We've got the next season's order from the drone maker: a three-axis camera gimbal for their folding drone, delivered without the camera module and its front cover. They fit it on the line and in repair centres. It's 300,000 a year. We sit down with them every year to renew, so use bought parts that more than one supplier makes. Our trade is small camera mechanisms with bench assembly, and we can't make flexible circuits ourselves.

The camera and cover weigh 4 g and give off about half a watt. They need yaw ±20°, roll ±35° and pitch from 110° down to 35° up, at 100°/s, and the picture must hold in a 30° bank. Propeller buzz mustn't reach the camera. People push cameras by hand, so every end of travel has to take 5 N at the camera's rim. Keep the unit under 26 g. With everything moving it gets a space 45 mm wide, 55 high and 60 deep, not counting cables and the camera's nose. Dry-weather flying only. A repair centre must be able to change the camera cable without opening a bearing.

The airframe is fixed. At the front it has two pockets for square heads 3.5 mm across, 26.7 mm apart and tilted 30° outward. 14 mm behind them and 1.5 mm lower are two level eyes, 0.9 mm thick with 2 mm holes, 25.8 mm apart. A safety hook, 7 mm wide and 0.6 thick, sits at the front centre. The controller and power stages stay in the aircraft: 7.2 V for the drives, 3.3 V for the electronics, through a flat cable of 39 ways at 0.3 mm pitch, 0.2 A a contact. The camera's signals and its own 3.3 V go separately, on 16 fine wires.

The designer's answer:

## What the motors and joints must bear

The drives only hold balance and correct small errors, so the balance of each link sets the torque. With the camera in, I estimate these offsets:

- **Yaw:** 31 g·mm off its axis. In a 30° bank, 31 × 9.81 × sin 30° = 0.15 mN·m.
- **Roll:** 22 g·mm, as the pitch motor sits on one side. 22 × 9.81 = 0.22 mN·m.
- **Pitch:** about 0.2 mm at 10.2 g, or 0.02 mN·m.

A rating of 1.0 mN·m, with 2.4 at the peak, leaves most of the torque for motion. If all 22 g that turn with yaw sat 20 mm out, the inertia would be 8.8 × 10⁻⁶ kg·m². The spare 0.85 mN·m then reaches 100°/s in about 18 ms.

The hand push is the structural case. 5 N at the shell's rim, 14 mm from the pitch axis, puts 5 × 14 / 5.15 = 13.6 N on a stop at 5.15 mm radius.

## Layout: bracket, arm, fork, shell

A bracket hangs on four soft dampers. Below it follow the yaw motor, an arm, the roll motor, a fork, the pitch motor and the camera shell. The roll axis rises 15° to the rear, which lifts the middle of its drum about 7 mm and shortens the arm's drop.

| Choice | Taken | Alternative | Why it loses |
|---|---|---|---|
| Drive | motor directly on each joint | small motor with gears | 0.05 mm of tooth play at 5 mm radius is 0.57° of wander |
| Yaw axis | 6.5 mm behind pitch | through the pitch axis | 22 g would hang 7.5 mm off: 0.81 mN·m in the bank |
| Camera support | pods on both sides | one-sided arm | 5 N at mid-shell puts 5 × 12.25 / 2.5 = 24.5 N on the outer motor bearing; with two pods each side takes about 2.5 N |
| Camera lead at pitch | coil in the left pod | straight through the pivot | ±72.5° on 4.05 mm is 18°/mm |
| Motor wiring | three flat ribbons | one shaped flexible circuit | we can't make it |

## One flat motor, three times

The stator has nine teeth and is 10.4 mm across, with five 0.35 mm sheets. A twelve-pole magnet ring runs round it with a 0.2 mm gap, in a steel cup of 12.36 mm. From mounting face to cup back it takes 6.3 mm. The coil ends clear the cup's floor by 0.3 mm.

Each tooth carries 80 turns of 0.08 mm wire. A phase is 3 × 80 turns of about 7.5 mm, or 1.8 m, and 6.2 Ω. At an estimated 4.3 mN·m/A, rated torque takes just under 0.24 A and the peak about 0.6 A. The supply can drive 7.2 / √3 / 6.2 = 0.67 A. Three contacts of the aircraft's cable serve each phase: 3 × 0.2 = 0.6 A.

Two Hall sensors on a ring board read the motor's own magnet, which reaches 0.65 mm past the stack toward them. This needs no separate encoder magnet.

## Bearings under a hand push

Yaw and roll carry everything overhung. A 2.7 mm spacer puts their bearing centres 5 mm apart. 5 N at the shell's lower rim acts 35.6 mm below the yaw motor's lower bearing: 5 × 35.6 / 5 = 36 N on the upper one and 41 N on the lower. With only a shim between them, 2.5 mm apart, these would be 71 and 76 N. The pitch pair does sit on a shim, because a third bearing in the left collar carries the shell's other end.

## Stops and cables

Yaw and roll stop on lugs of the cast arm. At pitch, a 1 mm steel pin in the fork runs in a ring groove of the shell, between two ribs. Its bending stress is 13.6 × 0.95 / 0.098 = 132 MPa. The nylon at the hole's edge sees an estimated 71 MPa.

Ribbons and camera lead cross yaw and roll in free loops. At pitch the lead has 53 mm free between a clip in the left leg and its plug, with one loose turn in a pod 12 mm across and 2.75 mm deep. I estimate its twist at under 3°/mm. The pivot's 3.3 mm bore, with a PTFE liner, passes the plug.

## Pieces and how they are made

At 300,000 a year, dedicated tools suit nearly every piece.

| Pieces | Material | Process | What it asks of the shape |
|---|---|---|---|
| Bracket, leg frame, clamp bar | PA6-GF30 | injection moulding | draft, even walls near 0.9 mm; one slide for the bracket's hook slot |
| Fork | PA6-GF30 | moulding, then boring | 0.15 mm stock, so both pod seats are cut in line |
| Arm cover, leg covers | PC-ABS | injection moulding | 1 mm skins |
| Yaw arm, camera shell | aluminium A380 | die casting, then milling | 0.25 mm stock on seats, draft on cores |
| Dampers | silicone | compression moulding | heads soft enough to pull through eyes |
| Stator and pitch bases, idle pivot, spacers | aluminium 6061-T6 | turning; bases also milled | both motor bearings share one bore |
| Rotor cups | 11SMnPb30 steel | turning | magnet seat and hub bore in one chucking |
| Shafts | stainless 420 | turning, hardening, grinding | plain stepped journals |
| Retainers | stainless 303 | turning | sliding bore |
| Laminations; shim | M270-35A; stainless 304 | stamping | open slots, keyed bore |
| Stop pin | stainless 304 | heading from wire | low head under the coil |
| Pod caps; thermal pads | PC; silicone | die cutting | flat outlines |
| Circuit boards | FR4 | etching, reflow | solder lands an iron or hot bar can reach |

Bearings (2 × 5 × 2.3 and 4 × 7 × 2.5 mm), M1.2 screws, ribbons, connectors, PTFE tube and wire are bought. So are the Hall and inertial sensors and the magnet ring, which is made to our size.

## Closing the joints before laying the lead

Each motor is built on its base, with its ribbon soldered to the Hall board first. The shell goes into the fork; the pitch motor enters from the right, the idle pivot and stop pin from the left. Then the roll motor is screwed into the arm and the fork bonded on its rotor, and the same follows at yaw. The ribbons are soldered to the link board and clamped. The camera lead is laid last, from outside, before covers, caps and leg frame close the unit. Changing it means taking out the camera, taking off leg frame, covers and the left cap, peeling the pitch ribbon off the right cover and releasing the lead's soft glue, with every bearing left closed.

## Check against the brief

- **Travel:** met in nominal sizes only; the stops stand at exactly ±20°, ±35°, −110° and +35°. Lugs and ribs must be set back by their tolerances, still to be added up.
- **Speed and 30° bank:** met by calculation; the offsets and the cables' drag are to be measured.
- **5 N at the rim:** to be tested, including the bearings and bonds. First the loads on the yaw and roll lugs must be worked out. The yaw lug's adds to the 41 N on the lower bearing, and the sum must stay within that bearing's static rating, or the spacer must grow.
- **Mass under 26 g:** met by estimate. The links add up to 4.9 + 6.3 + 5.4 + 6.2 = 22.8 g, which is 14% over the 20 g I had budgeted. Magnesium would bring it near 20.
- **Moving space:** met, at about 40 mm wide with the pods at full yaw, 50 high and 54 deep.
- **Airframe points, cable and supply:** met but for the phase contacts and the hook, which enters its slot without the play that soft dampers need. The peak of 2.4 / 4.3 = 0.56 A nearly fills three contacts on an estimated constant, which must be measured. As the supply can drive 0.67 A, the drone maker must be asked to limit each phase to 0.6 A.
- **Propeller buzz:** missed, as the hook has only 0.1 mm free above and below it in its slot. Weight alone sags a 50 Hz mount by 9,810 / (2π × 50)² = 0.1 mm, so softer dampers would rest on the hook and let the buzz through. Before release the bracket's slot must be made higher, by a sag and swing still to be measured, and the bridge over it needs that much more room under the airframe, which must be checked with the drone maker. The buzz that still passes is then to be tested on the dampers, with the hook in its slot.
- **Half a watt:** to be tested. About 1,600 mm² of shell at 10 W/m²K gives a rise of 31 K in still air; what the camera may reach is to be asked of the drone maker.
- **Lead change:** met.
- **Bought parts with more than one supplier:** missed for the inertial sensor, which is one maker's chip, and open for the Hall sensors, which are still to be chosen. To be checked for the fine-pitch ribbons and connectors. Before release both sensors must be chosen so that a second maker's chip fits the same lands, or a second layout of the board, and gives a usable signal, which may ask the drone maker for a second driver. The magnet ring is no stock size and with one maker would miss too, so two makers must be tooled to our drawing before release.
- **No flexible circuits made here:** met.
- **300,000 a year:** the processes suit it; line rate to be tested.
- **Dry flying:** met; the 0.3 mm running seams are unsealed.

Some weak spots remain. The one-sided pitch motor uses a fifth of the roll rating. The joints go limp without power. Phase current shifts the Hall reading by an estimated 3.6 electrical degrees at the peak, or 0.6° at the joint. The lead's inner curl bends to about 2 mm radius and needs a flex test. The Hall sensor's land pattern must be checked against each maker's data sheet before boards are ordered, and its height against the 0.75 mm between ring board and magnet. The model doesn't yet have the changes called for before release: it still has the low hook slot and bridge, stops at the exact ends of travel, and one maker's inertial chip, and its ring boards are drawn without Hall sensors.

design.py (build123d, millimetres) builds the pieces and their assembly, and ends with product, the parts list, where each made piece names the folder of its shop programs. Its other words: bodies: what moves as one, the first standing still; joins: how the copies of a body hold; joints: a tree, each at 0 in the pose drawn; stops: copies that meet at the end of a range; order: each copy with the way it comes from, and how far; show: about six seconds of the product at work; stands: false if it is held, hung or bolted down; mounted: what a wall, door or bench holds; part_of: the larger machine; yearly: how many are made in a year; spec: the ratings, loads, sizes and flows of such a product; drives: what moves each axis; tools: tool points with their payload; harnesses: wires and cables with their ends, holds and runs, cut to length. Part 1 of 2:

FILE: design.py
"""Three-axis camera gimbal of a folding drone, as sold for repair: without camera module and front cover."""

import functools
import math

from build123d import *


# Axes. Roll and pitch meet at the origin of arm, fork and shell; the bracket's origin is level with it, on the yaw axis.
AXES_HEIGHT = 15.7
SETBACK = 6.5  # the yaw axis stands behind the pitch axis, close to the centre of mass that it carries
ROLL_LEAN = 15  # the roll axis rises to the rear
YAW_TRAVEL, ROLL_TRAVEL = 20, 35
PITCH_DOWN, PITCH_UP = -110, 35
YAW_POSE, ROLL_POSE, PITCH_POSE = -2, 1.5, PITCH_UP
SEAM = 0.3  # running gap between two links
GLUE = 0.04  # play of a bonded seat, on the diameter
MOULD_PLAY = 0.15  # the same in a moulded seat
BEARING_FIT = 0.005  # play of a bearing in its seat and on its shaft, which retaining compound fills
LEAD_IN, FINE_LEAD_IN = 0.3, 0.15  # the fine one where a wall is under 0.8
STOCK = 0.25  # left on the cast seats
CORE_DRAFT, CAST_FILLET = 3, 0.5
SLANT_DRAFT = ROLL_LEAN + CORE_DRAFT  # of what the arm's top slide forms, as it draws square to the roll axis
CAST_WALL, MOULD_WALL, COVER_WALL = 1, 0.85, 1
LUG_HIGH, LUG_HALF, YAW_LUGS = 1, 6, 21  # stop lugs: height, half the angle of one, and of the yaw pair

# Motor, the same on each axis but for a shorter base and shaft at pitch.
# z runs from its mounting face to the rotor, and the ribbon leaves toward +y. Inside
FLANGE_SEAT, FLANGE_T, FLANGE_FLAT = 13, 1.45, 3.4
FLANGE_D = FLANGE_SEAT - MOULD_PLAY
SCREW_CIRCLE, SCREW_ANGLES, SCREW_WEB = 4.8, (22, 158, 202, 338), 0.8
STEP_D, TUBE_SEAT, KEY_FLAT = 6.7, 6, 2.85  # one flat along tube and step clocks the stack and the Hall board
TUBE_D, LIP_BORE, LIP_T = TUBE_SEAT - GLUE, 4.4, 0.25  # the bearings stop on a lip at the tube's end
HALL_D, HALL_PLAY, HALL_T = 12.4, 0.1, 0.4
HALL_LAND_Y = 4.8  # where the ribbon is soldered to the board's back
PHASE_R, PHASE_ANGLES, PHASE_PAD = 5.5, (110, 150, 190), 0.6  # outside the stator, open to the iron until the rotor goes on
TEETH, POLES, SHEETS, SHEET_T, TURNS = 9, 12, 5, 0.35, 80
STATOR_D, BACK_IRON_D, SHOE_D, TOOTH_W, SLOT_MOUTH, SLOT_R = 10.4, 6.9, 9.7, 0.8, 0.8, 0.1
STACK_Z = 3.25  # leaves a running gap between the coils' ends and the yoke's floor
STACK_TOP = STACK_Z + SHEETS * SHEET_T
STACK_COAT, COIL_IN, COIL_OUT, COIL_BUILD = 0.05, 3.5, 4.65, 0.65
AIR_GAP, MAGNET_H, MAGNET_OVERHANG = 0.2, 2.8, 0.65  # the magnet reaches past the stack to the Hall sensors
MAGNET_Z = STACK_Z - MAGNET_OVERHANG
YOKE_SEAT, YOKE_BORE, YOKE_BACK, MOTOR_L = 12.4, 11.75, 0.3, 6.3
YOKE_D, YOKE_LEDGE_D, HUB_D, HUB_BORE, HUB_TOP = YOKE_SEAT - GLUE, 11.3, 7, 3, MOTOR_L + 0.5
BEARING_BORE, BEARING_D, BEARING_W, INNER_RING_D = 2, 5, 2.3, 2.9  # 682ZZ
HUB_BEARING_Z, SPACER_L, SHIM_T = 3.25, 2.7, 0.2  # yaw and roll carry overhung loads: a spacer spreads their bearings into a nose behind the flange
NOSE_BEARING_Z, PITCH_BEARING_Z = (HUB_BEARING_Z - gap - BEARING_W for gap in (SPACER_L, SHIM_T))
BEARING_SEAT, JOURNAL_D, LIP_Z = BEARING_D + BEARING_FIT, BEARING_BORE - BEARING_FIT, HUB_BEARING_Z + BEARING_W
TUBE_TOP, SPACER_D, SPACER_BORE = LIP_Z + LIP_T, BEARING_D - 0.05, 4.2
SHAFT_SEAT, SHAFT_HEAD_D, SHAFT_HEAD_T = HUB_BORE + 0.03, 4.4, 0.2  # a heavy press fit: the short hub carries the overhung links
SHAFT_PIP_D, SHAFT_PIP_L = 1.4, 1.2  # the pitch shaft's end stands out inside the shell
RETAINER_BORE, RETAINER_T = BEARING_BORE + 0.02, 0.6
SHAFT_END, PITCH_SHAFT_END = NOSE_BEARING_Z - RETAINER_T, PITCH_BEARING_Z - 0.1
PITCH_CAP_Z, PITCH_SEAT_Z = 0.45, 0.85  # the pitch base closes its pod: faces under the cap and on the pod's rim

# Screws
SCREW_D, SCREW_PITCH, SCREW_CLEAR, MOTOR_SCREW_L, COVER_SCREW_L, TAPPING_SCREW_L = 1.2, 0.25, 1.4, 2, 3, 4
HEAD_D, HEAD_T, PILOT_D = 2.1, 0.45, 1

# Bracket; y counts from the yaw axis
DRUM_D = 15  # yaw and roll housings
ARM_UNDER, ARM_TOP = 18.1, 22.4
TIER_UNDER, YAW_FACE, TIER_TOP = ARM_TOP + SEAM, 26, 26.9
HUB_WINDOW_D, RIBBON_GATE = 6.4, 2.8
BRIDGE_W, BRIDGE_TOP, BRIDGE_SLOT_W, BRIDGE_SLOT_H = 11.2, 28.6, 7.7, 0.8
DECK_W, DECK_UNDER, DECK_TOP, DECK_END, RAIL_UNDER, RAIL_END = 14.8, 25.6, 26.5, 30.5, 23.8, 22.8  # deck behind the yaw motor, with window and clamp bar
WINDOW_W, WINDOW_END = 7.2, 14.4
CLAMP_Y, CLAMP_W, CLAMP_SEAT, CLAMP_TOP, CLAMP_SCREW_X = 16, 3, 27.05, 28.05, 6.6
FOAM_L, FOAM_T = 11, 0.8  # squeezed 30% under the ribbons
CLIP_GAP, CLIP_H = 0.9, 1.1  # two ribs on the clamp bar grip the camera lead
DECK_SCREW = (6.1, 25)  # the leg frame's rear screws
EAR_ROOT, EAR_TOP, EAR_W = 5.8, 30.3, 2.6
FRONT_EYE, DAMPER_LEAN = (11.6, -5, 28.9), 30
REAR_EYE = (12.9, 9, 27.45)
EYE_D, EYE_T, EYE_HOLE = 3.7, 0.9, 2
POST_Y, POST_D, POST_BOSS_D, POST_UNDER = 12.8, 3.6, 2.8, 23.4
DAMPER_HEAD_D, DAMPER_BALL_D, FRONT_DAMPER_H, REAR_DAMPER_H = 3.2, 3.5, 3.8, 5.8
NECK_D, DAMPER_BORE, BALL_TOP = 2.2, 1.3, 2.5  # the necks are squeezed in their eyes and the ball is hollow
LINK_W, LINK_L, LINK_T, LINK_Y, BOARD_R = 14.4, 10.8, 0.4, 25, 1  # link board

# Leg frame
ROOF_FLAT, EAVES_X, EAVES_Z, EAVES_R, FRAME_DRAFT = 12, 18.6, 22.6, 1.2, 0.6
FRAME_WALL, FRAME_BACK, FRAME_CORNER, FLANGE_FRONT, ROOF_FRONT = 0.9, 30.7, 18, 24, 19.5
ROOF_NOTCH = RAIL_END + 0.2  # round the deck's rails
TONGUE_W, TONGUE_FOOT, LEG_IN, SLOT_TOP, LEG_FOOT, SPUR_FOOT = 15.2, 7.5, 9.8, 24.2, 4.7, -1
LEG_PIP, LEG_PIP_W, LEG_PIP_H, LEG_PIP_T = (13, 9.6), 1.8, 1, 0.2

# Yaw arm; places along the roll axis count from the pitch axis
ARM_W, ARM_FLOOR, ARM_KNEE_R, ARM_CROOK_R, ARM_FLARE_R = 10.2, 1.1, 4.5, 2, 6
HUB_FACE = 22
DRUM_FRONT, ROLL_FACE, DRUM_BACK = HUB_FACE + SEAM, 25.7, 30.1  # depth of the roll drum
ROLL_SLOT_MID, ROLL_SLOT_HALF, ROLL_SLOT_W = -10, 48, 2.9  # the pitch ribbon and the camera lead swing in it
HUB_ROOM_D, HUB_ROOM_Z = 10.6, ARM_UNDER + 0.8  # under the yaw rotor
SHELF_TOP, SHELF_END = 13.6, 26.6  # carries the lower ends of the yaw loops
COVER_SCREW_SPOTS, COVER_HOLE_DEEP, COVER_FRONT = ((0, -5.4), (3.6, 6.5)), 3.8, 19  # cover on the back of the arm

# Fork
POD_D, POD_IN, POD_OUT, POD_BORE, IDLE_BORE, CAP_T = 14.4, 12.6, 16.5, 12.7, 12, 0.3
POD_EDGE_R, CAP_D, CAP_SEAT, CAP_FACE, POD_GATE = 0.3, 13.2, 13.4, POD_OUT - CAP_T, 3.6
PITCH_FACE = CAP_FACE + PITCH_CAP_Z
POD_RIM, PITCH_SPIGOT = PITCH_FACE - PITCH_SEAT_Z, POD_BORE - GLUE
POD_KEY_ANGLE, POD_KEY_SLOT = 55, 1.5  # a lug on the right pod's rim clocks the pitch base
POD_STOCK = 0.15  # left on the moulded seats of both pods, which are bored in line
FORK_H, FORK_THROAT, THROAT_X, LEG_KNEE = 10.8, 16.1, 10.2, 8.5
LEG_OUT, FORK_CORNER, FORK_HEEL_X, COVER_START = 15.9, (13.4, 19.3), 5, 5.8
COVER_END_X, COVER_HUB_D, COVER_TONGUE_X, POD_BLEND = 6.2, 14.6, 15.2, 2
LEG_SCREW, LEG_SCREW_FACE, LEG_BOSS_FACE, LEG_HOLE_FLOOR = (17.2, 3), 13.3, 12.3, 9.8  # one screw holds each leg cover
FINGER_IN, FINGER_TIP_X, FINGER_END, FINGER_H, FINGER_WALL = 8.4, 11.4, 31.1, 5.5, 1.1  # beside the roll drum
LOOP_Y, LOOP_Z = 29.1, -2  # where the pitch ribbon, on edge, passes from the roll drum to the finger
FINGER_Z = LOOP_Z - 0.1 - FINGER_WALL + FINGER_H / 2
HUB_WAY = 3.2  # straight through the hub, for the camera lead and its plug
PIVOT_SEAT, PIVOT_FLANGE_D, PIVOT_FLANGE_T, PIVOT_L, PIVOT_BORE = 5, 6.4, 0.3, 3.75, 3.3  # in the left pod; the plug passes its bore too
PIVOT_SPIGOT, PIVOT_MOUTH, LINER_WALL = PIVOT_SEAT - GLUE, 0.3, 0.15
IDLE_BEARING_BORE, IDLE_BEARING_D, IDLE_BEARING_W, IDLE_RING_D, IDLE_LAND_D = 4, 7, 2.5, 4.75, 6.3  # MR74ZZ
PIVOT_JOURNAL, IDLE_SEAT = IDLE_BEARING_BORE - 0.02, IDLE_BEARING_D + BEARING_FIT  # the idle bearing floats on the journal
STOP_R, STOP_GROOVE_W, STOP_PIN_D, STOP_PIN_L, STOP_PIN_X, STOP_PIN_HOLE = 5.15, 1.7, 1, 3.1, -14.1, 1.1  # pitch stop
STOP_HEAD_D, STOP_HEAD_T = 1.8, 0.3  # low and chamfered, as the camera lead's coil passes over it
LEG_CLIP, LEG_CLIP_L, LEG_CLIP_AIM = (9.1, -2.1), 2, 140  # two ribs in the left leg grip the camera lead and aim it slantwise through the pod's gate
GATE_WAY = 2.4  # kept clear along that slant, which blunts the gate's corner

# Camera shell: y is its depth behind the pitch axis
SHELL_W, SHELL_H, CHIN_W, WAIST_Z = 22.4, 28, 16, -4
RIM_Y, SHELL_BACK, SHELL_DRAFT = -1.3, 10, 2
BROW_R, CHIN_R, BACK_R = 5.5, 4.2, 3
SIDE_TUCK, CHIN_TUCK = 1, 1.8  # the walls draw in toward the back
COLLAR_D, COLLAR_OUT, MOTOR_COLLAR_IN, IDLE_COLLAR_IN, COLLAR_WINDOW_Y = 14, POD_IN - SEAM, 9.35, 8.5, -4
IDLE_BEARING_X, IDLE_RELIEF_X, GROOVE_FLOOR_X = -9.8, -9.4, -9.65
LEAD_HOLE, HUB_HOLE = 5, 9.5
COVER_POSTS, COVER_POST_D, COVER_POST_Y = ((9.4, 8.7), (8.9, -7.5)), 2.1, -2.8
POST_THREAD, POST_PITCH, POST_TAPPED, POST_DRILLED = 0.8, 0.2, 1.6, 2.4  # ISO 1501 S0.8, for the front cover's miniature screws
VENTS, VENT_PITCH, VENT_W, VENT_L = 8, 1.6, 0.8, 6.5  # grooves of the cooling panel on the back
PANEL_W, PANEL_H, PANEL_T, PANEL_Z = 14.2, 9.5, 0.3, -1
SHELL_FLOOR = SHELL_BACK - CAST_WALL
IMU_W, IMU_H, IMU_T, IMU_X, IMU_Z = 9, 8.4, 0.6, 1, -4.7
CHIP_W, CHIP_H, CHIP_T, CHIP_UP = 3, 2.5, 0.8, 0.5
SOCKET_W, SOCKET_H, SOCKET_T, SOCKET_UP, SOCKET_WALL = 7.6, 1.4, 0.6, -3.1, 0.4
LEAD_SOCKET, LEAD_SOCKET_W, PLUG_T, PLUG_GRIP = (1.8, 3.1), 4.2, 0.7, 0.04  # the plug's tongue spreads the socket's contacts
PAD_W, PAD_H, PAD_T, PAD_R = 4, 3.5, 0.5, 0.7
HEAT_PAD_W, HEAT_PAD_H, HEAT_PAD_T, HEAT_PAD_R = 5.6, 3.2, 0.5, 1.5
HEAT_PAD_X, HEAT_PAD_Z = 1.8, (1.3, 6)
IMU_SEAT = 0.2  # two rails under the board
FLOOR_RIB_Z, FLOOR_RIB_H = sum(HEAT_PAD_Z) / 2, 0.25
CAMERA_SEAT_W, CAMERA_SEAT_H, CAMERA_SEAT_R = 12, 3.6, 1.5  # milled flat under each heat pad
CAMERA_SEAT_Y = SHELL_FLOOR + 0.2

# Wiring
RIBBON_PITCH, RIBBON_T, RIBBON_LANE, RIBBON_PAD = 0.2, 0.08, 1.6, (0.105, 0.9)
COAX_D, LEAD_D = 0.2, 1  # one micro-coaxial wire, and the camera lead's bundle of them
# The lead's coil in the left pod, as it lies on the upper pitch stop; tilting down winds it in
SPIRAL_RADII, SPIRAL_START, SPIRAL_STEP = (5.2, 5.3, 5.3, 5, 4.1, 2.4), 90, 45  # angles count from the pod's gate
SPIRAL_X, SPIRAL_FREE = (STOP_PIN_X - STOP_HEAD_T - CAP_FACE) / 2, 53  # midway between stop pin and cap; free length from the clip to the plug
RIBBON_LANES = {"yaw": -4.7, "roll": RIBBON_LANE, "pitch": -RIBBON_LANE}  # the camera lead runs down the middle
YAW_CLOCK, ROLL_CLOCK = 40, -7  # these motors are turned toward their ribbons' lanes
MOTOR_NETS = ["U", "V", "W", "GND", "+3V3", "HA", "HB"]
SUPPLY_NETS = ["+3V3", "GND"]
LAND_ORDER = {"yaw": MOTOR_NETS[::-1], "roll": MOTOR_NETS, "pitch": MOTOR_NETS}  # so that each ribbon reaches its motor untwisted
VIDEO_NETS = ["D0P", "D0N", "CKP", "CKN", "D1P", "D1N"]
LEAD_NETS = ["SDA", "+3V3", "+3V3", "+3V3", "GND", "GND", "GND", "RESET", "SCL", *VIDEO_NETS, "MCLK"]
TAIL_ORDER = [
    "GND", "+3V3", "ROLL_HB", "ROLL_HA", "ROLL_W", "ROLL_V", "ROLL_U", "GND", "PITCH_HB", "PITCH_HA", "GND",
    "PITCH_W", "PITCH_V", "PITCH_U", "YAW_U", "YAW_V", "YAW_W", "YAW_HA", "YAW_HB", "+3V3", "GND",
]
PHASE_WAYS = 3  # a contact of the tail's socket bears 0.2 A
TAIL_NETS = [net for net in TAIL_ORDER for _ in range(PHASE_WAYS if net.endswith(("_U", "_V", "_W")) else 1)]

ROLL_LINE, YAW_LINE = Rot(ROLL_LEAN, 0, 0), Pos(0, SETBACK, 0)
FAR = 50  # beyond any piece
UP = (Align.CENTER, Align.CENTER, Align.MIN)
SIDES = (1, -1)


def polar(r, angle):
    return r * math.cos(math.radians(angle)), r * math.sin(math.radians(angle))


def tan(angle):
    return math.tan(math.radians(angle))


def outline(*corners):
    """A polygon through corners (u, v) or (u, v, fillet radius)."""
    with BuildSketch() as shape:
        Polygon(*[corner[:2] for corner in corners], align=None)
        for u, v, radius in (corner for corner in corners if len(corner) == 3):
            fillet(shape.vertices().sort_by_distance((u, v, 0))[0], radius)
    return shape.sketch


def symmetric(*corners):
    """The outline whose right half runs through the corners."""
    return outline(*corners, *[(-u, *rest) for u, *rest in reversed(corners)])


def disc(d, at=(0, 0)):
    with BuildSketch() as shape:
        with Locations(at):
            Circle(d / 2)
    return shape.sketch


def sector(inner, outer, middle, half):
    """Part of a ring between two radii, half degrees to each side of the direction middle."""
    with BuildSketch() as shape:
        Circle(outer)
        Circle(inner, mode=Mode.SUBTRACT)
        add(outline((0, 0), *[polar(2 * outer, middle + k * half) for k in (-1, 0, 1)]), mode=Mode.INTERSECT)
    return shape.sketch


def level(z):
    """Sketch plane (x, y) that faces up."""
    return Plane.XY.offset(z)


def across(y):
    """Sketch plane (x, z) that faces forward."""
    return Plane.XZ.offset(-y)


def beside(x):
    """Sketch plane (y, z) that faces right."""
    return Plane.YZ.offset(x)


def leftward(x):
    """A plane square to the pitch axis that faces left."""
    return Plane(origin=(x, 0, 0), z_dir=(-1, 0, 0))


def on_roll(y):
    """Sketch plane square to the roll axis that faces forward."""
    return Plane(ROLL_LINE * across(y).location)


def on_yaw(z):
    """Sketch plane about the yaw axis, in the arm, that faces up."""
    return Plane(YAW_LINE * level(z).location)


def leaned(y, z):
    """A place along and above the roll axis, in the arm's side view."""
    place = (ROLL_LINE * Pos(0, y, z)).position
    return place.Y, place.Z


def turned(*corners):
    """A solid of revolution about z through corners (radius, z)."""
    with BuildPart() as piece:
        revolve(Plane.XZ * outline(*corners), Axis.Z)
    return piece.part


def mouth(plane, bore, size=LEAD_IN):
    """The cone that chamfers a bore where it opens through the plane."""
    return plane * turned((0, -size - 0.1), (bore / 2 - 0.1, -size - 0.1), (bore / 2 + size, 0), (0, 0))


SCREW_SPOTS = [polar(SCREW_CIRCLE, angle) for angle in SCREW_ANGLES]
YAW_SCREW_SPOTS, ROLL_SCREW_SPOTS = ([polar(SCREW_CIRCLE, angle + clock) for angle in SCREW_ANGLES] for clock in (YAW_CLOCK, ROLL_CLOCK))
DECK_SCREW_SPOTS = [(side * DECK_SCREW[0], DECK_SCREW[1]) for side in SIDES]


# ---------------------------------------------------------------- motor


def keyed(d, play):
    """A round bore with the flat that clocks it on the stator's tube."""
    with BuildSketch() as shape:
        Circle((d + play) / 2)
        with Locations((0, KEY_FLAT + play / 2)):
            Rectangle(FAR, FAR, align=(Align.CENTER, Align.MIN), mode=Mode.SUBTRACT)
    return shape.sketch


def tube_outline(flange):
    """From the flange's edge over the step for the Hall board to the end of the tube for the stack."""
    tube, edge = TUBE_D / 2, FINE_LEAD_IN
    return [(flange / 2, FLANGE_T - edge), (flange / 2 - edge, FLANGE_T), (STEP_D / 2, FLANGE_T), (STEP_D / 2, STACK_Z), (tube, STACK_Z), (tube, TUBE_TOP - edge), (tube - edge, TUBE_TOP)]


def stator_base(flange, flats_from, *back):
    """One bore takes both bearings. back: the corners from its mouth out to the flange."""
    seat, end = BEARING_SEAT / 2, back[0][1]
    with BuildPart() as base:
        add(turned(*back, *tube_outline(flange), (LIP_BORE / 2, TUBE_TOP), (LIP_BORE / 2, LIP_Z), (seat, LIP_Z), (seat, end + FINE_LEAD_IN), (seat + FINE_LEAD_IN, end)))
        for turn, flat, z in ((0, KEY_FLAT, FLANGE_T), (0, FLANGE_FLAT, flats_from), (180, FLANGE_FLAT, flats_from)):  # the flange's flats bare the Hall board's land and vias
            with Locations(Rot(0, 0, turn) * Pos(0, flat, z)):
                Box(FAR, FAR, FAR, align=(Align.CENTER, Align.MIN, Align.MIN), mode=Mode.SUBTRACT)
    return base.part


def make_stator_base():
    with BuildPart() as base:
        add(stator_base(FLANGE_D, 0, (TUBE_D / 2, NOSE_BEARING_Z), (TUBE_D / 2, 0), (FLANGE_D / 2, 0)))
        with Locations(*SCREW_SPOTS):
            Cylinder(SCREW_D / 2, FLANGE_T, align=UP, mode=Mode.SUBTRACT)
    return base.part


def make_pitch_base():
    end = PITCH_CAP_Z - CAP_T
    with BuildPart() as base:
        add(stator_base(
            PITCH_SPIGOT, PITCH_SEAT_Z,
            (CAP_SEAT / 2, PITCH_CAP_Z), (CAP_SEAT / 2, end), (POD_D / 2, end, POD_EDGE_R), (POD_D / 2, PITCH_SEAT_Z), (PITCH_SPIGOT / 2, PITCH_SEAT_Z),
        ))
        with BuildSketch():  # takes the pod's lug, and a blade to lift the cap
            with PolarLocations(POD_D / 2, 1, start_angle=POD_KEY_ANGLE):
                SlotCenterToCenter(POD_D - PITCH_SPIGOT, POD_KEY_SLOT)
        extrude(amount=FLANGE_T, mode=Mode.SUBTRACT)
    return base.part


def stator_slots(reach, coat=0):
    """The winding slots inside a coat, with their mouths carried out to the radius reach."""
    with BuildSketch() as slots:
        Circle(SHOE_D / 2 - coat)
        Circle(BACK_IRON_D / 2 + coat, mode=Mode.SUBTRACT)
        with PolarLocations(0, TEETH, start_angle=PHASE_ANGLES[0]):
            Rectangle(STATOR_D, TOOTH_W + 2 * coat, align=(Align.MIN, Align.CENTER), mode=Mode.SUBTRACT)
        fillet(slots.vertices(), SLOT_R - coat)
        with PolarLocations(COIL_OUT, TEETH, start_angle=PHASE_ANGLES[0] + 180 / TEETH):
            Rectangle(reach - COIL_OUT, SLOT_MOUTH - 2 * coat, align=(Align.MIN, Align.CENTER))
    return slots.sketch


def make_lamination():
    with BuildPart() as sheet:
        with BuildSketch():
            Circle(STATOR_D / 2)
            add([keyed(TUBE_D, GLUE), stator_slots(STATOR_D)], mode=Mode.SUBTRACT)
        extrude(amount=SHEET_T)
    return sheet.part


def make_stack_coat():
    """Epoxy on the slots' walls and both ends of the teeth; the bore, its seat and the pole faces are masked."""
    with BuildPart() as coat:
        for grown, mode in ((STACK_COAT, Mode.ADD), (0, Mode.SUBTRACT)):
            with BuildSketch(level(STACK_Z - grown)):
                Circle(STATOR_D / 2 - 0.1)
                Circle(STEP_D / 2 + 0.05, mode=Mode.SUBTRACT)
                add(stator_slots(STATOR_D, grown), mode=Mode.SUBTRACT)
            extrude(amount=STACK_TOP - STACK_Z + 2 * grown, mode=mode)
    return coat.part


def make_winding():
    wide, high = TOOTH_W + 2 * STACK_COAT, STACK_TOP - STACK_Z + 2 * STACK_COAT
    board, under, end = FLANGE_T + HALL_T, STACK_Z - STACK_COAT - COIL_BUILD, 0.15
    with BuildPart() as coil:
        with BuildSketch(beside(COIL_IN)):
            with Locations((0, (STACK_Z + STACK_TOP) / 2)):
                RectangleRounded(wide + 2 * COIL_BUILD, high + 2 * COIL_BUILD, COIL_BUILD)
                Rectangle(wide, high, mode=Mode.SUBTRACT)
        extrude(amount=COIL_OUT - COIL_IN)
    with BuildPart() as phase_end:  # led down and outward to its soldered foot on the Hall board
        extrude(across(0) * outline(
            (COIL_OUT - 2 * end, under + 0.1), (COIL_OUT - end, board + 0.05), (PHASE_R, board + 0.05), (PHASE_R, board + end), (COIL_OUT, board + end), (COIL_OUT - end, under + 0.1),
        ), end / 2, both=True)
        extrude(level(board) * disc(PHASE_PAD, (PHASE_R, 0)), 0.2)
    with BuildPart() as winding:
        with BuildSketch(level(under + 0.05)):  # crossovers and star point
            Circle(COIL_IN + 0.4)
            Circle(COIL_IN + 0.05, mode=Mode.SUBTRACT)
        extrude(amount=0.2)
        with PolarLocations(0, TEETH, start_angle=PHASE_ANGLES[0]):
            add(coil.part)
        with Locations(*[Rot(0, 0, angle) for angle in PHASE_ANGLES]):
            add(phase_end.part)
    return winding.part


def ring(bore, outside, height):
    with BuildPart() as piece:
        with BuildSketch():
            Circle(outside / 2)
            Circle(bore / 2, mode=Mode.SUBTRACT)
        extrude(amount=height)
    return piece.part


def make_magnet_ring():
    return ring(STATOR_D + 2 * AIR_GAP, YOKE_BORE - GLUE, MAGNET_H)


YOKE_INSIDE = [  # from the rim over the ledge that the magnet ring stops on to the floor
    (YOKE_BORE / 2 + 0.08, MAGNET_Z), (YOKE_BORE / 2, MAGNET_Z + LEAD_IN), (YOKE_BORE / 2, MAGNET_Z + MAGNET_H),
    (YOKE_LEDGE_D / 2, MAGNET_Z + MAGNET_H), (YOKE_LEDGE_D / 2, MOTOR_L - YOKE_BACK),
]
YOKE_OUTSIDE = [(SHAFT_HEAD_D / 2 + 0.1, HUB_TOP), (HUB_D / 2, MOTOR_L), (YOKE_D / 2 - FINE_LEAD_IN, MOTOR_L), (YOKE_D / 2, MOTOR_L - LEAD_IN)]


def make_rotor_yoke():
    bore = HUB_BORE / 2
    return turned(*YOKE_INSIDE, (bore, MOTOR_L - YOKE_BACK), (bore, HUB_TOP - 0.1), (bore + 0.1, HUB_TOP), *YOKE_OUTSIDE, (YOKE_D / 2, MAGNET_Z))


def shaft_outline(end):
    """The ground part of a shaft: journal, shoulder for the inner ring, and seat in the yoke's hub."""
    journal, seat = JOURNAL_D / 2, SHAFT_SEAT / 2
    return [(journal - 0.1, end), (journal, end + 0.1), (journal, LIP_Z), (seat - 0.1, LIP_Z), (seat, LIP_Z + LEAD_IN), (seat, HUB_TOP)]


def headed_shaft(end):
    return turned((0, end), *shaft_outline(end), (SHAFT_HEAD_D / 2, HUB_TOP), (SHAFT_HEAD_D / 2, HUB_TOP + SHAFT_HEAD_T), (0, HUB_TOP + SHAFT_HEAD_T))


def make_shaft():
    return headed_shaft(SHAFT_END)


def make_pitch_shaft():
    with BuildPart() as shaft:
        add(headed_shaft(PITCH_SHAFT_END))
        extrude(level(HUB_TOP + SHAFT_HEAD_T) * disc(SHAFT_PIP_D), SHAFT_PIP_L)
    return shaft.part


def ring_with_balls(inner_ring, land, outside, width):
    with BuildPart() as outer:
        add(ring(land - 0.1, outside, width))
        with Locations((0, 0, 0.1)):  # balls, cage and shields as one band
            add(ring(inner_ring + 0.1, land, width - 0.2))
    return outer.part


def make_outer_ring():
    return ring_with_balls(INNER_RING_D, LIP_BORE, BEARING_D, BEARING_W)


def make_inner_ring():
    return ring(BEARING_BORE, INNER_RING_D, BEARING_W)


def make_idle_outer_ring():
    return ring_with_balls(IDLE_RING_D, IDLE_LAND_D, IDLE_BEARING_D, IDLE_BEARING_W)


def make_idle_inner_ring():
    return ring(IDLE_BEARING_BORE, IDLE_RING_D, IDLE_BEARING_W)


def make_spacer():
    return ring(SPACER_BORE, SPACER_D, SPACER_L)


def make_shim():
    return ring(SPACER_BORE, SPACER_D, SHIM_T)


def make_retainer():
    return ring(RETAINER_BORE, INNER_RING_D, RETAINER_T)


def screw(length):
    """Precision screw with a thin head and a cross recess."""
    with BuildPart() as piece:
        Cylinder(HEAD_D / 2, HEAD_T, align=UP)
        fillet(piece.edges().group_by(Axis.Z)[-1], 0.15)
        extrude(disc(SCREW_D), -length)
        chamfer(piece.edges().group_by(Axis.Z)[0], 0.15)
        with BuildSketch(level(HEAD_T)):
            Rectangle(1.3, 0.3)
            Rectangle(0.3, 1.3)
        extrude(amount=-0.3, mode=Mode.SUBTRACT)
    return piece.part


def make_motor_screw():
    return screw(MOTOR_SCREW_L)


def make_cover_screw():
    return screw(COVER_SCREW_L)


def make_short_tapping_screw():
    return screw(COVER_SCREW_L)


def make_tapping_screw():
    return screw(TAPPING_SCREW_L)


# ---------------------------------------------------------------- bracket and what it carries


def front_ear():
    """A post on the tier's side, and an arm that slopes down to the front damper's eye."""
    x, y, z = FRONT_EYE
    slope, rise, tip = tan(DAMPER_LEAN), EYE_T / 2 / math.cos(math.radians(DAMPER_LEAN)), x + EYE_D
    under = EAR_TOP - EYE_T
    with BuildPart() as ear:
        extrude(across(0) * outline(
            (EAR_ROOT - 0.1, YAW_FACE), (DRUM_D / 2 + 0.05, YAW_FACE), (DRUM_D / 2 + 0.6, under, 0.3),
            (x - (under - z + rise) / slope, under, 1), (tip, z - rise - EYE_D * slope), (tip, z + rise - EYE_D * slope),
            (x - (EAR_TOP - z - rise) / slope, EAR_TOP, 1.9), (EAR_ROOT + 0.3, EAR_TOP, 0.4),
        ), FAR, both=True)
        with BuildSketch():
            add(outline(
                (EAR_ROOT - 1, -EAR_W / 2), (DRUM_D / 2 - 0.6, -EAR_W / 2), (x - 1.1, y - 0.7),
                (x + 1.1, y + 0.7), (DRUM_D / 2 + 0.7, EAR_W / 2), (EAR_ROOT - 1, EAR_W / 2),
            ))
            add(disc(EYE_D, (x, y)))
            add(disc(EYE_HOLE, (x, y)), mode=Mode.SUBTRACT)
        extrude(amount=FAR, mode=Mode.INTERSECT)
    return ear.part


def rear_ear():
    """An arm from the deck's edge to a pad with the rear damper's eye and the leg frame's screw."""
    x, y, z = REAR_EYE
    edge, under, top = DECK_W / 2, z - EYE_T / 2, z + EYE_T / 2
    with BuildPart() as ear:
        extrude(across(y) * outline(
            (edge - 1.6, DECK_UNDER), (edge, DECK_UNDER), (edge + 0.5, under - 0.4), (x - 1.5, under), (x - 1.5, top), (edge - 0.6, top, 0.5),
        ), EAR_W / 2, both=True)
        with BuildSketch(level(under)):
            with Locations((x, (y + POST_Y) / 2)):
                SlotCenterToCenter(POST_Y - y, EYE_D, rotation=90)
                with Locations((EYE_D / 2, 0)):  # travel-limiting pip
                    SlotOverall(1.1, 0.9)
            add(disc(EYE_HOLE, (x, y)), mode=Mode.SUBTRACT)
            add(disc(SCREW_CLEAR, (x, POST_Y)), mode=Mode.SUBTRACT)
        extrude(amount=EYE_T)
    return ear.part


def bridge_slot():
    with BuildSketch(across(0)) as slot:
        with Locations((0, TIER_TOP + BRIDGE_SLOT_H / 2)):
            SlotOverall(BRIDGE_SLOT_W, BRIDGE_SLOT_H)
    return slot.sketch


def yaw_ribbon_gate():
    """The way up from the yaw motor's Hall board to the deck"""
    with BuildPart() as gate:
        plan = Rot(0, 0, YAW_CLOCK) * symmetric((RIBBON_GATE / 2, FLANGE_FLAT + 0.8, 0.4), (RIBBON_GATE / 2, DRUM_D / 2 + 0.3, 0.4))
        extrude(level(YAW_FACE - FLANGE_T - 0.05) * plan, EAR_TOP - YAW_FACE)
    return gate.part


def make_bracket():
    radius, clamp_spots = DRUM_D / 2, [(side * CLAMP_SCREW_X, CLAMP_Y) for side in SIDES]
    with BuildPart() as bridge:  # catches the airframe's hook if a damper tears
        add(turned((radius - 1.1, YAW_FACE), (radius, YAW_FACE), (radius - 0.05, BRIDGE_TOP), (radius - 1, BRIDGE_TOP)))
        extrude(across(0) * symmetric((BRIDGE_W / 2, YAW_FACE), (BRIDGE_W / 2 - 0.2, BRIDGE_TOP, 1.7)), FAR, mode=Mode.INTERSECT)
        extrude(bridge_slot(), FAR, mode=Mode.SUBTRACT)
    with BuildPart() as deck:
        extrude(level(DECK_UNDER) * symmetric((DECK_W / 2, 0), (DECK_W / 2, DECK_END, 1.5)), DECK_TOP - DECK_UNDER)
        with BuildSketch(level(RAIL_UNDER)):  # edge rails and screw bosses
            with Locations(*[(side * (DECK_W - MOULD_WALL) / 2, RAIL_END / 2) for side in SIDES]):
                Rectangle(MOULD_WALL, RAIL_END)
            with Locations(*clamp_spots):
                Circle(CLAMP_W / 2)
        extrude(amount=DECK_TOP - RAIL_UNDER)
        extrude(symmetric((WINDOW_W / 2, 0), (WINDOW_W / 2, WINDOW_END, 0.8)), FAR, mode=Mode.SUBTRACT)
        extrude(disc(DRUM_D - 1), FAR, mode=Mode.SUBTRACT)
        for spot in DECK_SCREW_SPOTS:
            extrude(disc(SCREW_CLEAR, spot), FAR, mode=Mode.SUBTRACT)
        for spot in clamp_spots:
            extrude(disc(PILOT_D, spot), FAR, mode=Mode.SUBTRACT)
    with BuildPart() as bracket:
        add(turned(
            (FLANGE_SEAT / 2 + FINE_LEAD_IN, TIER_UNDER), (radius - 0.05, TIER_UNDER), (radius, YAW_FACE), (radius - 0.9, TIER_TOP),
            (HUB_WINDOW_D / 2, TIER_TOP), (HUB_WINDOW_D / 2, YAW_FACE), (FLANGE_SEAT / 2, YAW_FACE), (FLANGE_SEAT / 2, YAW_FACE - FLANGE_T),
        ))
        add([bridge.part, deck.part])
        for ear in (front_ear(), rear_ear()):
            add([ear, ear.mirror(Plane.YZ)])
        add(yaw_ribbon_gate(), mode=Mode.SUBTRACT)
        extrude(level(ARM_TOP) * sector(1, DRUM_D, 90, YAW_TRAVEL + YAW_LUGS), LUG_HIGH + SEAM, mode=Mode.SUBTRACT)  # yaw stops
        for spot in YAW_SCREW_SPOTS:
            extrude(level(YAW_FACE) * disc(SCREW_CLEAR, spot), SCREW_WEB, mode=Mode.SUBTRACT)
            extrude(level(TIER_TOP) * disc(HEAD_D + 0.2, spot), YAW_FACE + SCREW_WEB - TIER_TOP, mode=Mode.SUBTRACT)
    return bracket.part


def frame_hood(inset):
    """The room under the leg frame's roof and before its back, inset from the outer faces."""
    top, back = DECK_UNDER - inset, FRAME_BACK - inset
    fall, flare = (DECK_UNDER - EAVES_Z) / (EAVES_X - ROOF_FLAT), (EAVES_X - FRAME_CORNER) / (FRAME_BACK - FLANGE_FRONT)
    with BuildPart() as hood:
        plan = symmetric((EAVES_X + flare * FLANGE_FRONT - inset, -inset), (FRAME_CORNER - inset, back, 1.6 - inset))
        extrude(level(DECK_UNDER) * plan, DECK_UNDER - SPUR_FOOT + inset, dir=(0, 0, -1))
        draft(hood.faces().filter_by(lambda face: abs(face.normal_at().Z) < 0.1), level(DECK_UNDER), FRAME_DRAFT)
        ridge = ROOF_FLAT - inset * fall / 2
        extrude(across(0) * symmetric((ridge + 20, -FAR), (ridge + 20, top - 20 * fall), (ridge, top, 6 - inset)), FAR, both=True, mode=Mode.INTERSECT)
        roof, walls = (hood.faces().filter_by(lambda face: low < face.normal_at().Z < high and face.center().Y > 1).edges() for low, high in ((0.5, 2), (-0.5, 0.5)))
        fillet([edge for edge in roof if edge in walls], EAVES_R - inset)
    return hood.part


def make_leg_frame():
    post_x, post_top = REAR_EYE[0], REAR_EYE[2] - EYE_T / 2
    prong_in, prong_out, prong_tip, shoulder = 15.6, 17.2, 7, POST_Y - POST_D / 2 - 0.4
    with BuildPart() as frame:
        add(frame_hood(0))
        for side in SIDES:
            extrude(level(post_top) * disc(POST_D, (side * post_x, POST_Y)), -4, taper=-1)
        add(frame_hood(FRAME_WALL), mode=Mode.SUBTRACT)
        for side in SIDES:  # bosses under the roof hide the screws' tips
            extrude(level(post_top) * disc(POST_BOSS_D, (side * post_x, POST_Y)), POST_UNDER - post_top)
            extrude(level(post_top) * disc(PILOT_D, (side * post_x, POST_Y)), POST_UNDER - post_top, mode=Mode.SUBTRACT)
        for spot in DECK_SCREW_SPOTS:
            extrude(level(DECK_UNDER) * disc(POST_BOSS_D, spot), POST_UNDER - DECK_UNDER)
            extrude(level(DECK_UNDER) * disc(PILOT_D, spot), POST_UNDER - DECK_UNDER, mode=Mode.SUBTRACT)
        with BuildSketch(across(FRAME_BACK - FRAME_WALL + (DECK_UNDER - LEG_PIP[1]) * tan(FRAME_DRAFT) - LEG_PIP_T)):  # a pip on each leg
            with Locations(*[(side * LEG_PIP[0], LEG_PIP[1]) for side in SIDES]):
                SlotOverall(LEG_PIP_W, LEG_PIP_H)
        extrude(amount=-2 * LEG_PIP_T, taper=-45)
        extrude(symmetric(  # the roof's front edge, with a prong at each corner
            (DECK_W / 2 + 0.1, ROOF_NOTCH, 0.3), (DECK_W / 2 + 0.1, ROOF_FRONT, 1), (post_x - POST_D / 2 - 0.3, shoulder, 1), (prong_in, shoulder, 0.5), (prong_in, prong_tip, 0.7),
            (prong_out, prong_tip, 0.7), (EAVES_X - FRAME_WALL - 0.1, FLANGE_FRONT), (FAR, FLANGE_FRONT), (FAR, FAR),
        ), FAR, both=True, mode=Mode.INTERSECT)
        extrude(beside(0) * outline(  # the side flanges taper to spurs
            (0, EAVES_Z), (FLANGE_FRONT - 0.1, EAVES_Z), (FRAME_BACK - 2.4, SPUR_FOOT - 1), (0, SPUR_FOOT - 1),
        ), FAR, both=True, mode=Mode.SUBTRACT)
        with BuildSketch(across(FRAME_BACK - FRAME_WALL - 1)):  # two legs and the tongue between them
            add(symmetric((FRAME_CORNER - 0.5, SPUR_FOOT - 1), (FRAME_CORNER - 0.8, LEG_FOOT, 1.2)))
            slot = outline((TONGUE_W / 2 - 0.2, 0), (LEG_IN + 0.3, 0), (LEG_IN, SLOT_TOP - 0.5, 0.3), (TONGUE_W / 2 + 0.05, SLOT_TOP, 0.3))
            add([slot, slot.mirror(Plane.YZ), symmetric((TONGUE_W / 2, 0), (TONGUE_W / 2, TONGUE_FOOT))])
        extrude(amount=-FAR, mode=Mode.SUBTRACT)
    return frame.part


def damper_foot():
    """Corners of the lower head, the neck for the eye and the ball, from the axis upward."""
    neck, head, ball, eye = NECK_D / 2, DAMPER_HEAD_D / 2, DAMPER_BALL_D / 2, EYE_T / 2
    return (0, -1.8), (neck, -1.8), (head, -1, 0.3), (head, -eye), (neck, -eye), (neck, eye), (head - 0.2, eye), (ball + 0.15, 1.4, 1.2), (neck + 0.3, BALL_TOP)


def damper_hollow():
    """The room inside the ball, open through the upper head."""
    bore, floor = DAMPER_BORE / 2, EYE_T / 2 + 0.5
    return turned((0, floor), (DAMPER_BALL_D / 2 - 0.75, floor), (DAMPER_BALL_D / 2 - 0.5, 1.4, 0.6), (bore, 2.45), (bore, REAR_DAMPER_H), (0, REAR_DAMPER_H))


def make_front_damper():
    with BuildPart() as damper:
        add(turned(*damper_foot(), (0, BALL_TOP)))
        with BuildSketch(level(2.4)):  # square head that slides into the airframe's pocket
            RectangleRounded(2.8, 2.8, 0.5)
        extrude(amount=FRONT_DAMPER_H - 2.9, taper=-5)
        with BuildSketch(level(FRONT_DAMPER_H)):
            RectangleRounded(DAMPER_BALL_D, DAMPER_BALL_D, 0.6)
        extrude(amount=-0.6)
        add(damper_hollow(), mode=Mode.SUBTRACT)
    return damper.part


def make_rear_damper():
    neck = (NECK_D / 2, BALL_TOP), (NECK_D / 2, BALL_TOP + EYE_T), (DAMPER_HEAD_D / 2, BALL_TOP + EYE_T)  # for the airframe's eye, under the flared head's shoulder
    with BuildPart() as damper:
        add(turned(*damper_foot(), *neck, (DAMPER_BALL_D / 2, REAR_DAMPER_H, 0.2), (0, REAR_DAMPER_H)))
        add(damper_hollow(), mode=Mode.SUBTRACT)
    return damper.part


def make_clamp_bar():
    with BuildPart() as bar:
        with BuildSketch():
            SlotCenterToCenter(2 * CLAMP_SCREW_X, CLAMP_W)
            with GridLocations(2 * CLAMP_SCREW_X, 0, 2, 1):
                Circle(SCREW_CLEAR / 2, mode=Mode.SUBTRACT)
        extrude(amount=CLAMP_TOP - DECK_TOP)
        Box(FOAM_L + 0.1, CLAMP_W, CLAMP_SEAT + RIBBON_T - DECK_TOP, align=UP, mode=Mode.SUBTRACT)  # recess for the foam and the ribbons
        with BuildSketch(level(CLAMP_TOP - DECK_TOP)):
            with GridLocations(CLIP_GAP + MOULD_WALL, 0, 2, 1):
                Rectangle(MOULD_WALL, CLAMP_W)
        extrude(amount=CLIP_H)
        chamfer(bar.edges().filter_by(Axis.Y).group_by(Axis.Z)[-1], FINE_LEAD_IN)
    return bar.part


def rounded_plate(width, length, radius, thickness):
    with BuildPart() as plate:
        with BuildSketch():
            RectangleRounded(width, length, radius)
        extrude(amount=thickness)
    return plate.part


def make_clamp_foam():
    with BuildPart() as foam:  # as it sits under the clamp bar
        Box(FOAM_L, CLAMP_W, CLAMP_SEAT - DECK_TOP, align=UP)
    return foam.part


def make_link_board():
    with BuildPart() as board:
        with BuildSketch():
            RectangleRounded(LINK_W, LINK_L, BOARD_R)
            with Locations(*[(side * LINK_W / 2, DECK_SCREW[1] - LINK_Y) for side in SIDES]):  # notches round the deck's screws
                SlotCenterToCenter(LINK_W - 2 * DECK_SCREW[0], HEAD_D + 0.3, mode=Mode.SUBTRACT)
        extrude(amount=LINK_T)
    return board.part


def make_hall_board():
    with BuildPart() as board:
        with BuildSketch():
            Circle(HALL_D / 2)
            add(keyed(STEP_D, HALL_PLAY), mode=Mode.SUBTRACT)
        extrude(amount=HALL_T)
    return board.part


# ---------------------------------------------------------------- yaw arm


def knee(along, z):
    """Where the plane square to the roll axis at along reaches the height z, in the arm's side view."""
    return along / math.cos(math.radians(ROLL_LEAN)) - z * tan(ROLL_LEAN), z

def arm_side(inside, outside):
    """The arm's side view, with its crook moved in by inside and its back moved out by outside."""
    front, back, under, top = DRUM_FRONT + inside, DRUM_BACK + outside, ARM_UNDER + inside, ARM_TOP + outside
    return beside(0) * outline(
        (SETBACK, under), (*knee(front, under), ARM_CROOK_R + inside), leaned(front, -DRUM_D), leaned(back, -DRUM_D),
        (*knee(back, top), ARM_KNEE_R + outside), (SETBACK, top),
    )


def keyhole(flare, length):
    """A motor drum and the arm that flares into it."""
    with BuildSketch() as shape:
        Circle(DRUM_D / 2)
        Rectangle(ARM_W, length, align=(Align.CENTER, Align.MIN))
        fillet(shape.vertices().filter_by(lambda v: 1 < v.Y < DRUM_D / 2), flare)
    return shape.sketch


@functools.cache
def arm_casting():
    radius, web_back = DRUM_D / 2, ROLL_FACE + SCREW_WEB
    head_cone = YAW_LINE * turned((0, ARM_UNDER), *[(radius - 0.05 + (ARM_TOP - z) * tan(SLANT_DRAFT), z) for z in (ARM_UNDER, YAW_FACE)], (0, YAW_FACE))
    with BuildPart() as lugs:  # yaw stops
        for side in SIDES:
            extrude(on_yaw(ARM_TOP) * sector(YOKE_SEAT / 2, radius, 90 + side * (YAW_LUGS - LUG_HALF), LUG_HALF), LUG_HIGH, both=True)
        add(head_cone, mode=Mode.INTERSECT)
    with BuildPart() as channel:  # open to the top and the back, with draft toward both
        extrude(arm_side(ARM_FLOOR, 1), ARM_W, both=True)
        with BuildSketch(Plane(origin=(0, SETBACK, ARM_TOP), x_dir=(1, 0, 0), z_dir=(0, *polar(1, 45 + ROLL_LEAN / 2)))):
            Rectangle(ARM_W - 2 * CAST_WALL - 0.5, 2 * FAR)
        extrude(amount=20, taper=-1.5, mode=Mode.INTERSECT)
        fillet(channel.edges().filter_by(lambda edge: abs(edge.center().Z - ARM_UNDER - ARM_FLOOR) < 0.01 and abs(edge.center().X) > 1), CAST_FILLET)
        add(head_cone, mode=Mode.SUBTRACT)
        extrude(on_roll(web_back) * disc(DRUM_D - 0.2), 5, taper=-CORE_DRAFT, mode=Mode.SUBTRACT)
        extrude(on_roll(FAR) * symmetric((FAR, -FAR), (FAR, 2)), FAR, mode=Mode.SUBTRACT)
        extrude(beside(0) * outline(
            leaned(HUB_FACE - 1, SHELF_TOP + 0.15), (*leaned(SHELF_END, SHELF_TOP), 0.45), (*leaned(SHELF_END, SHELF_TOP - CAST_WALL), 0.45), leaned(HUB_FACE - 1, SHELF_TOP - CAST_WALL - 0.25),
        ), ARM_W, both=True, mode=Mode.SUBTRACT)
    with BuildPart() as chamber:
        extrude(on_roll(DRUM_BACK) * disc(DRUM_D - 2 * CAST_WALL), DRUM_BACK - web_back, taper=2)
        fillet(chamber.edges().filter_by(GeomType.CIRCLE).sort_by(Axis.Y)[0], CAST_FILLET)
    with BuildPart() as arm:
        extrude(arm_side(0, 0), DRUM_D, both=True)
        extrude(on_roll(FAR) * keyhole(ARM_FLARE_R, FAR), FAR, mode=Mode.INTERSECT)
        extrude(on_yaw(ARM_UNDER) * keyhole(3, 9), ARM_TOP - ARM_UNDER)
        add(channel.part, mode=Mode.SUBTRACT)
        # Head: seat of the yaw rotor
        extrude(on_yaw(ARM_TOP) * disc(YOKE_SEAT - 2 * STOCK), ARM_UNDER + ARM_FLOOR - ARM_TOP, taper=SLANT_DRAFT, mode=Mode.SUBTRACT)
        add(mouth(on_yaw(ARM_TOP), YOKE_SEAT - 2 * LEAD_IN - 2 * STOCK, 2 * LEAD_IN + STOCK), mode=Mode.SUBTRACT)
        add(lugs.part)
        # Foot: pilot of the roll stator in front of the web, cable chamber behind it
        add(chamber.part, mode=Mode.SUBTRACT)
        for spot in COVER_SCREW_SPOTS:
            extrude(on_roll(DRUM_BACK) * disc(2.6, spot), DRUM_BACK - DRUM_FRONT - ARM_FLOOR, taper=-1.5)
        extrude(on_roll(DRUM_FRONT) * disc(FLANGE_SEAT - 2 * STOCK), DRUM_FRONT - ROLL_FACE + STOCK, taper=CORE_DRAFT, mode=Mode.SUBTRACT)
        add(mouth(on_roll(DRUM_FRONT), FLANGE_SEAT - 2 * STOCK, LEAD_IN + STOCK - 0.05), mode=Mode.SUBTRACT)
        extrude(on_roll(web_back) * disc(HUB_WINDOW_D), 2, taper=CORE_DRAFT, mode=Mode.SUBTRACT)
        ribbon_gate = Rot(0, 0, ROLL_CLOCK) * symmetric((RIBBON_GATE / 2, FLANGE_FLAT + 0.75, 0.5), (RIBBON_GATE / 2, radius + 1))
        extrude(on_roll(web_back) * ribbon_gate, web_back - DRUM_FRONT - ARM_FLOOR, taper=2, mode=Mode.SUBTRACT)
        extrude(on_roll(DRUM_BACK) * sector(1, DRUM_D, ROLL_SLOT_MID, ROLL_SLOT_HALF), ROLL_SLOT_W, mode=Mode.SUBTRACT)
        extrude(on_roll(DRUM_FRONT) * sector(FLANGE_SEAT / 2 + LEAD_IN, radius + 0.45, 90, LUG_HALF), LUG_HIGH)  # roll stop lug
    return arm.part


def make_yaw_arm():
    with BuildPart() as arm:
        add(arm_casting())
        extrude(on_yaw(YAW_FACE - MOTOR_L) * disc(YOKE_SEAT), MOTOR_L, mode=Mode.SUBTRACT)
        extrude(on_yaw(HUB_ROOM_Z) * disc(HUB_ROOM_D), MOTOR_L, mode=Mode.SUBTRACT)
        extrude(on_roll(ROLL_FACE) * disc(FLANGE_SEAT), MOTOR_L, mode=Mode.SUBTRACT)
        for spot in ROLL_SCREW_SPOTS:
            extrude(on_roll(ROLL_FACE) * disc(SCREW_CLEAR, spot), -SCREW_WEB, mode=Mode.SUBTRACT)
        for spot in COVER_SCREW_SPOTS:
            extrude(on_roll(DRUM_BACK) * disc(SCREW_D - SCREW_PITCH, spot), COVER_HOLE_DEEP, mode=Mode.SUBTRACT)
            extrude(on_roll(DRUM_BACK) * disc(SCREW_D, spot), COVER_SCREW_L, mode=Mode.SUBTRACT)
    return arm.part


def make_arm_cover():
    with BuildPart() as cover:
        extrude(arm_side(1, COVER_WALL), DRUM_D, both=True)
        extrude(on_roll(FAR) * keyhole(ARM_FLARE_R, FAR), FAR, mode=Mode.INTERSECT)
        extrude(arm_side(0, 0), DRUM_D, both=True, mode=Mode.SUBTRACT)
        split(bisect_by=across(COVER_FRONT), keep=Keep.BOTTOM)
        extrude(on_roll(DRUM_BACK) * sector(DRUM_D / 2 - CAST_WALL - COVER_WALL - 0.1, DRUM_D / 2 - CAST_WALL - 0.1, 200, 45), 0.6)  # locating lip
        for spot in COVER_SCREW_SPOTS:
            extrude(on_roll(DRUM_BACK) * disc(SCREW_CLEAR, spot), -COVER_WALL, mode=Mode.SUBTRACT)
    return cover.part


# ---------------------------------------------------------------- fork


def fork_plan(inset):
    with BuildSketch() as plan:
        add(symmetric((LEG_OUT, -POD_D), (LEG_OUT, LEG_KNEE, 10), (*FORK_CORNER, 1.4), (FORK_HEEL_X, HUB_FACE)))
        if inset:
            offset(amount=-inset, kind=Kind.INTERSECTION)
    return plan.sketch


@functools.cache
def fork_skin(inset):
    """Legs and crossbar as one block, inset from the outer faces that the covers make."""
    y, z = polar(POD_D / 2 - 0.05, 72)
    with BuildPart() as skin:
        extrude(fork_plan(inset), POD_D, both=True)
        side_view = outline((y, -z), (LEG_KNEE - 2, -FORK_H / 2, 8), (FAR, -FORK_H / 2), (FAR, FORK_H / 2), (LEG_KNEE - 2, FORK_H / 2, 8), (y, z))
        extrude(beside(0) * side_view, FAR, both=True, mode=Mode.INTERSECT)
        if not inset:
            fillet(skin.edges().filter_by(lambda edge: abs(edge.center().Z) > FORK_H / 2 - 0.1 and abs(edge.center().X) > 1), 0.5)
    return skin.part


def fork_throat(wall):
    """The room between the legs in plan, grown by wall."""
    with BuildSketch() as plan:
        add(symmetric((POD_IN, -POD_D), (POD_IN, LEG_KNEE, 2), (THROAT_X, FORK_THROAT, 0.5)))
        if wall:
            offset(amount=wall)
    return plan.sketch


def fork_hub(grow):
    radius = DRUM_D / 2 + grow
    with BuildPart() as hub:
        revolve(outline((0, FORK_THROAT + 0.3), (FORK_H / 2 - 0.3, FORK_THROAT + 0.3), (radius, FORK_THROAT + 3, 3), (radius, HUB_FACE + grow), (0, HUB_FACE + grow)), Axis.Y)
    return hub.part


def leg_clip():
    """Two ribs on the floor of the left leg's channel; the cover shuts the slot between them."""
    with BuildPart() as clip:
        with BuildSketch(beside(-POD_IN)):
            with Locations(Pos(*LEG_CLIP) * Rot(0, 0, LEG_CLIP_AIM)):
                with GridLocations(0, CLIP_GAP + MOULD_WALL, 1, 2):
                    SlotOverall(LEG_CLIP_L, MOULD_WALL)
        extrude(amount=POD_IN - LEG_OUT, taper=0.5)
        extrude(fork_throat(MOULD_WALL + 0.05 + CLIP_H), FAR, both=True, mode=Mode.INTERSECT)
        crests, flanks = (clip.faces().filter_by(lambda face: low < face.normal_at().X < high).edges() for low, high in ((-2, -0.5), (-0.5, 0.5)))
        chamfer([edge for edge in crests if edge in flanks], FINE_LEAD_IN)
    return clip.part
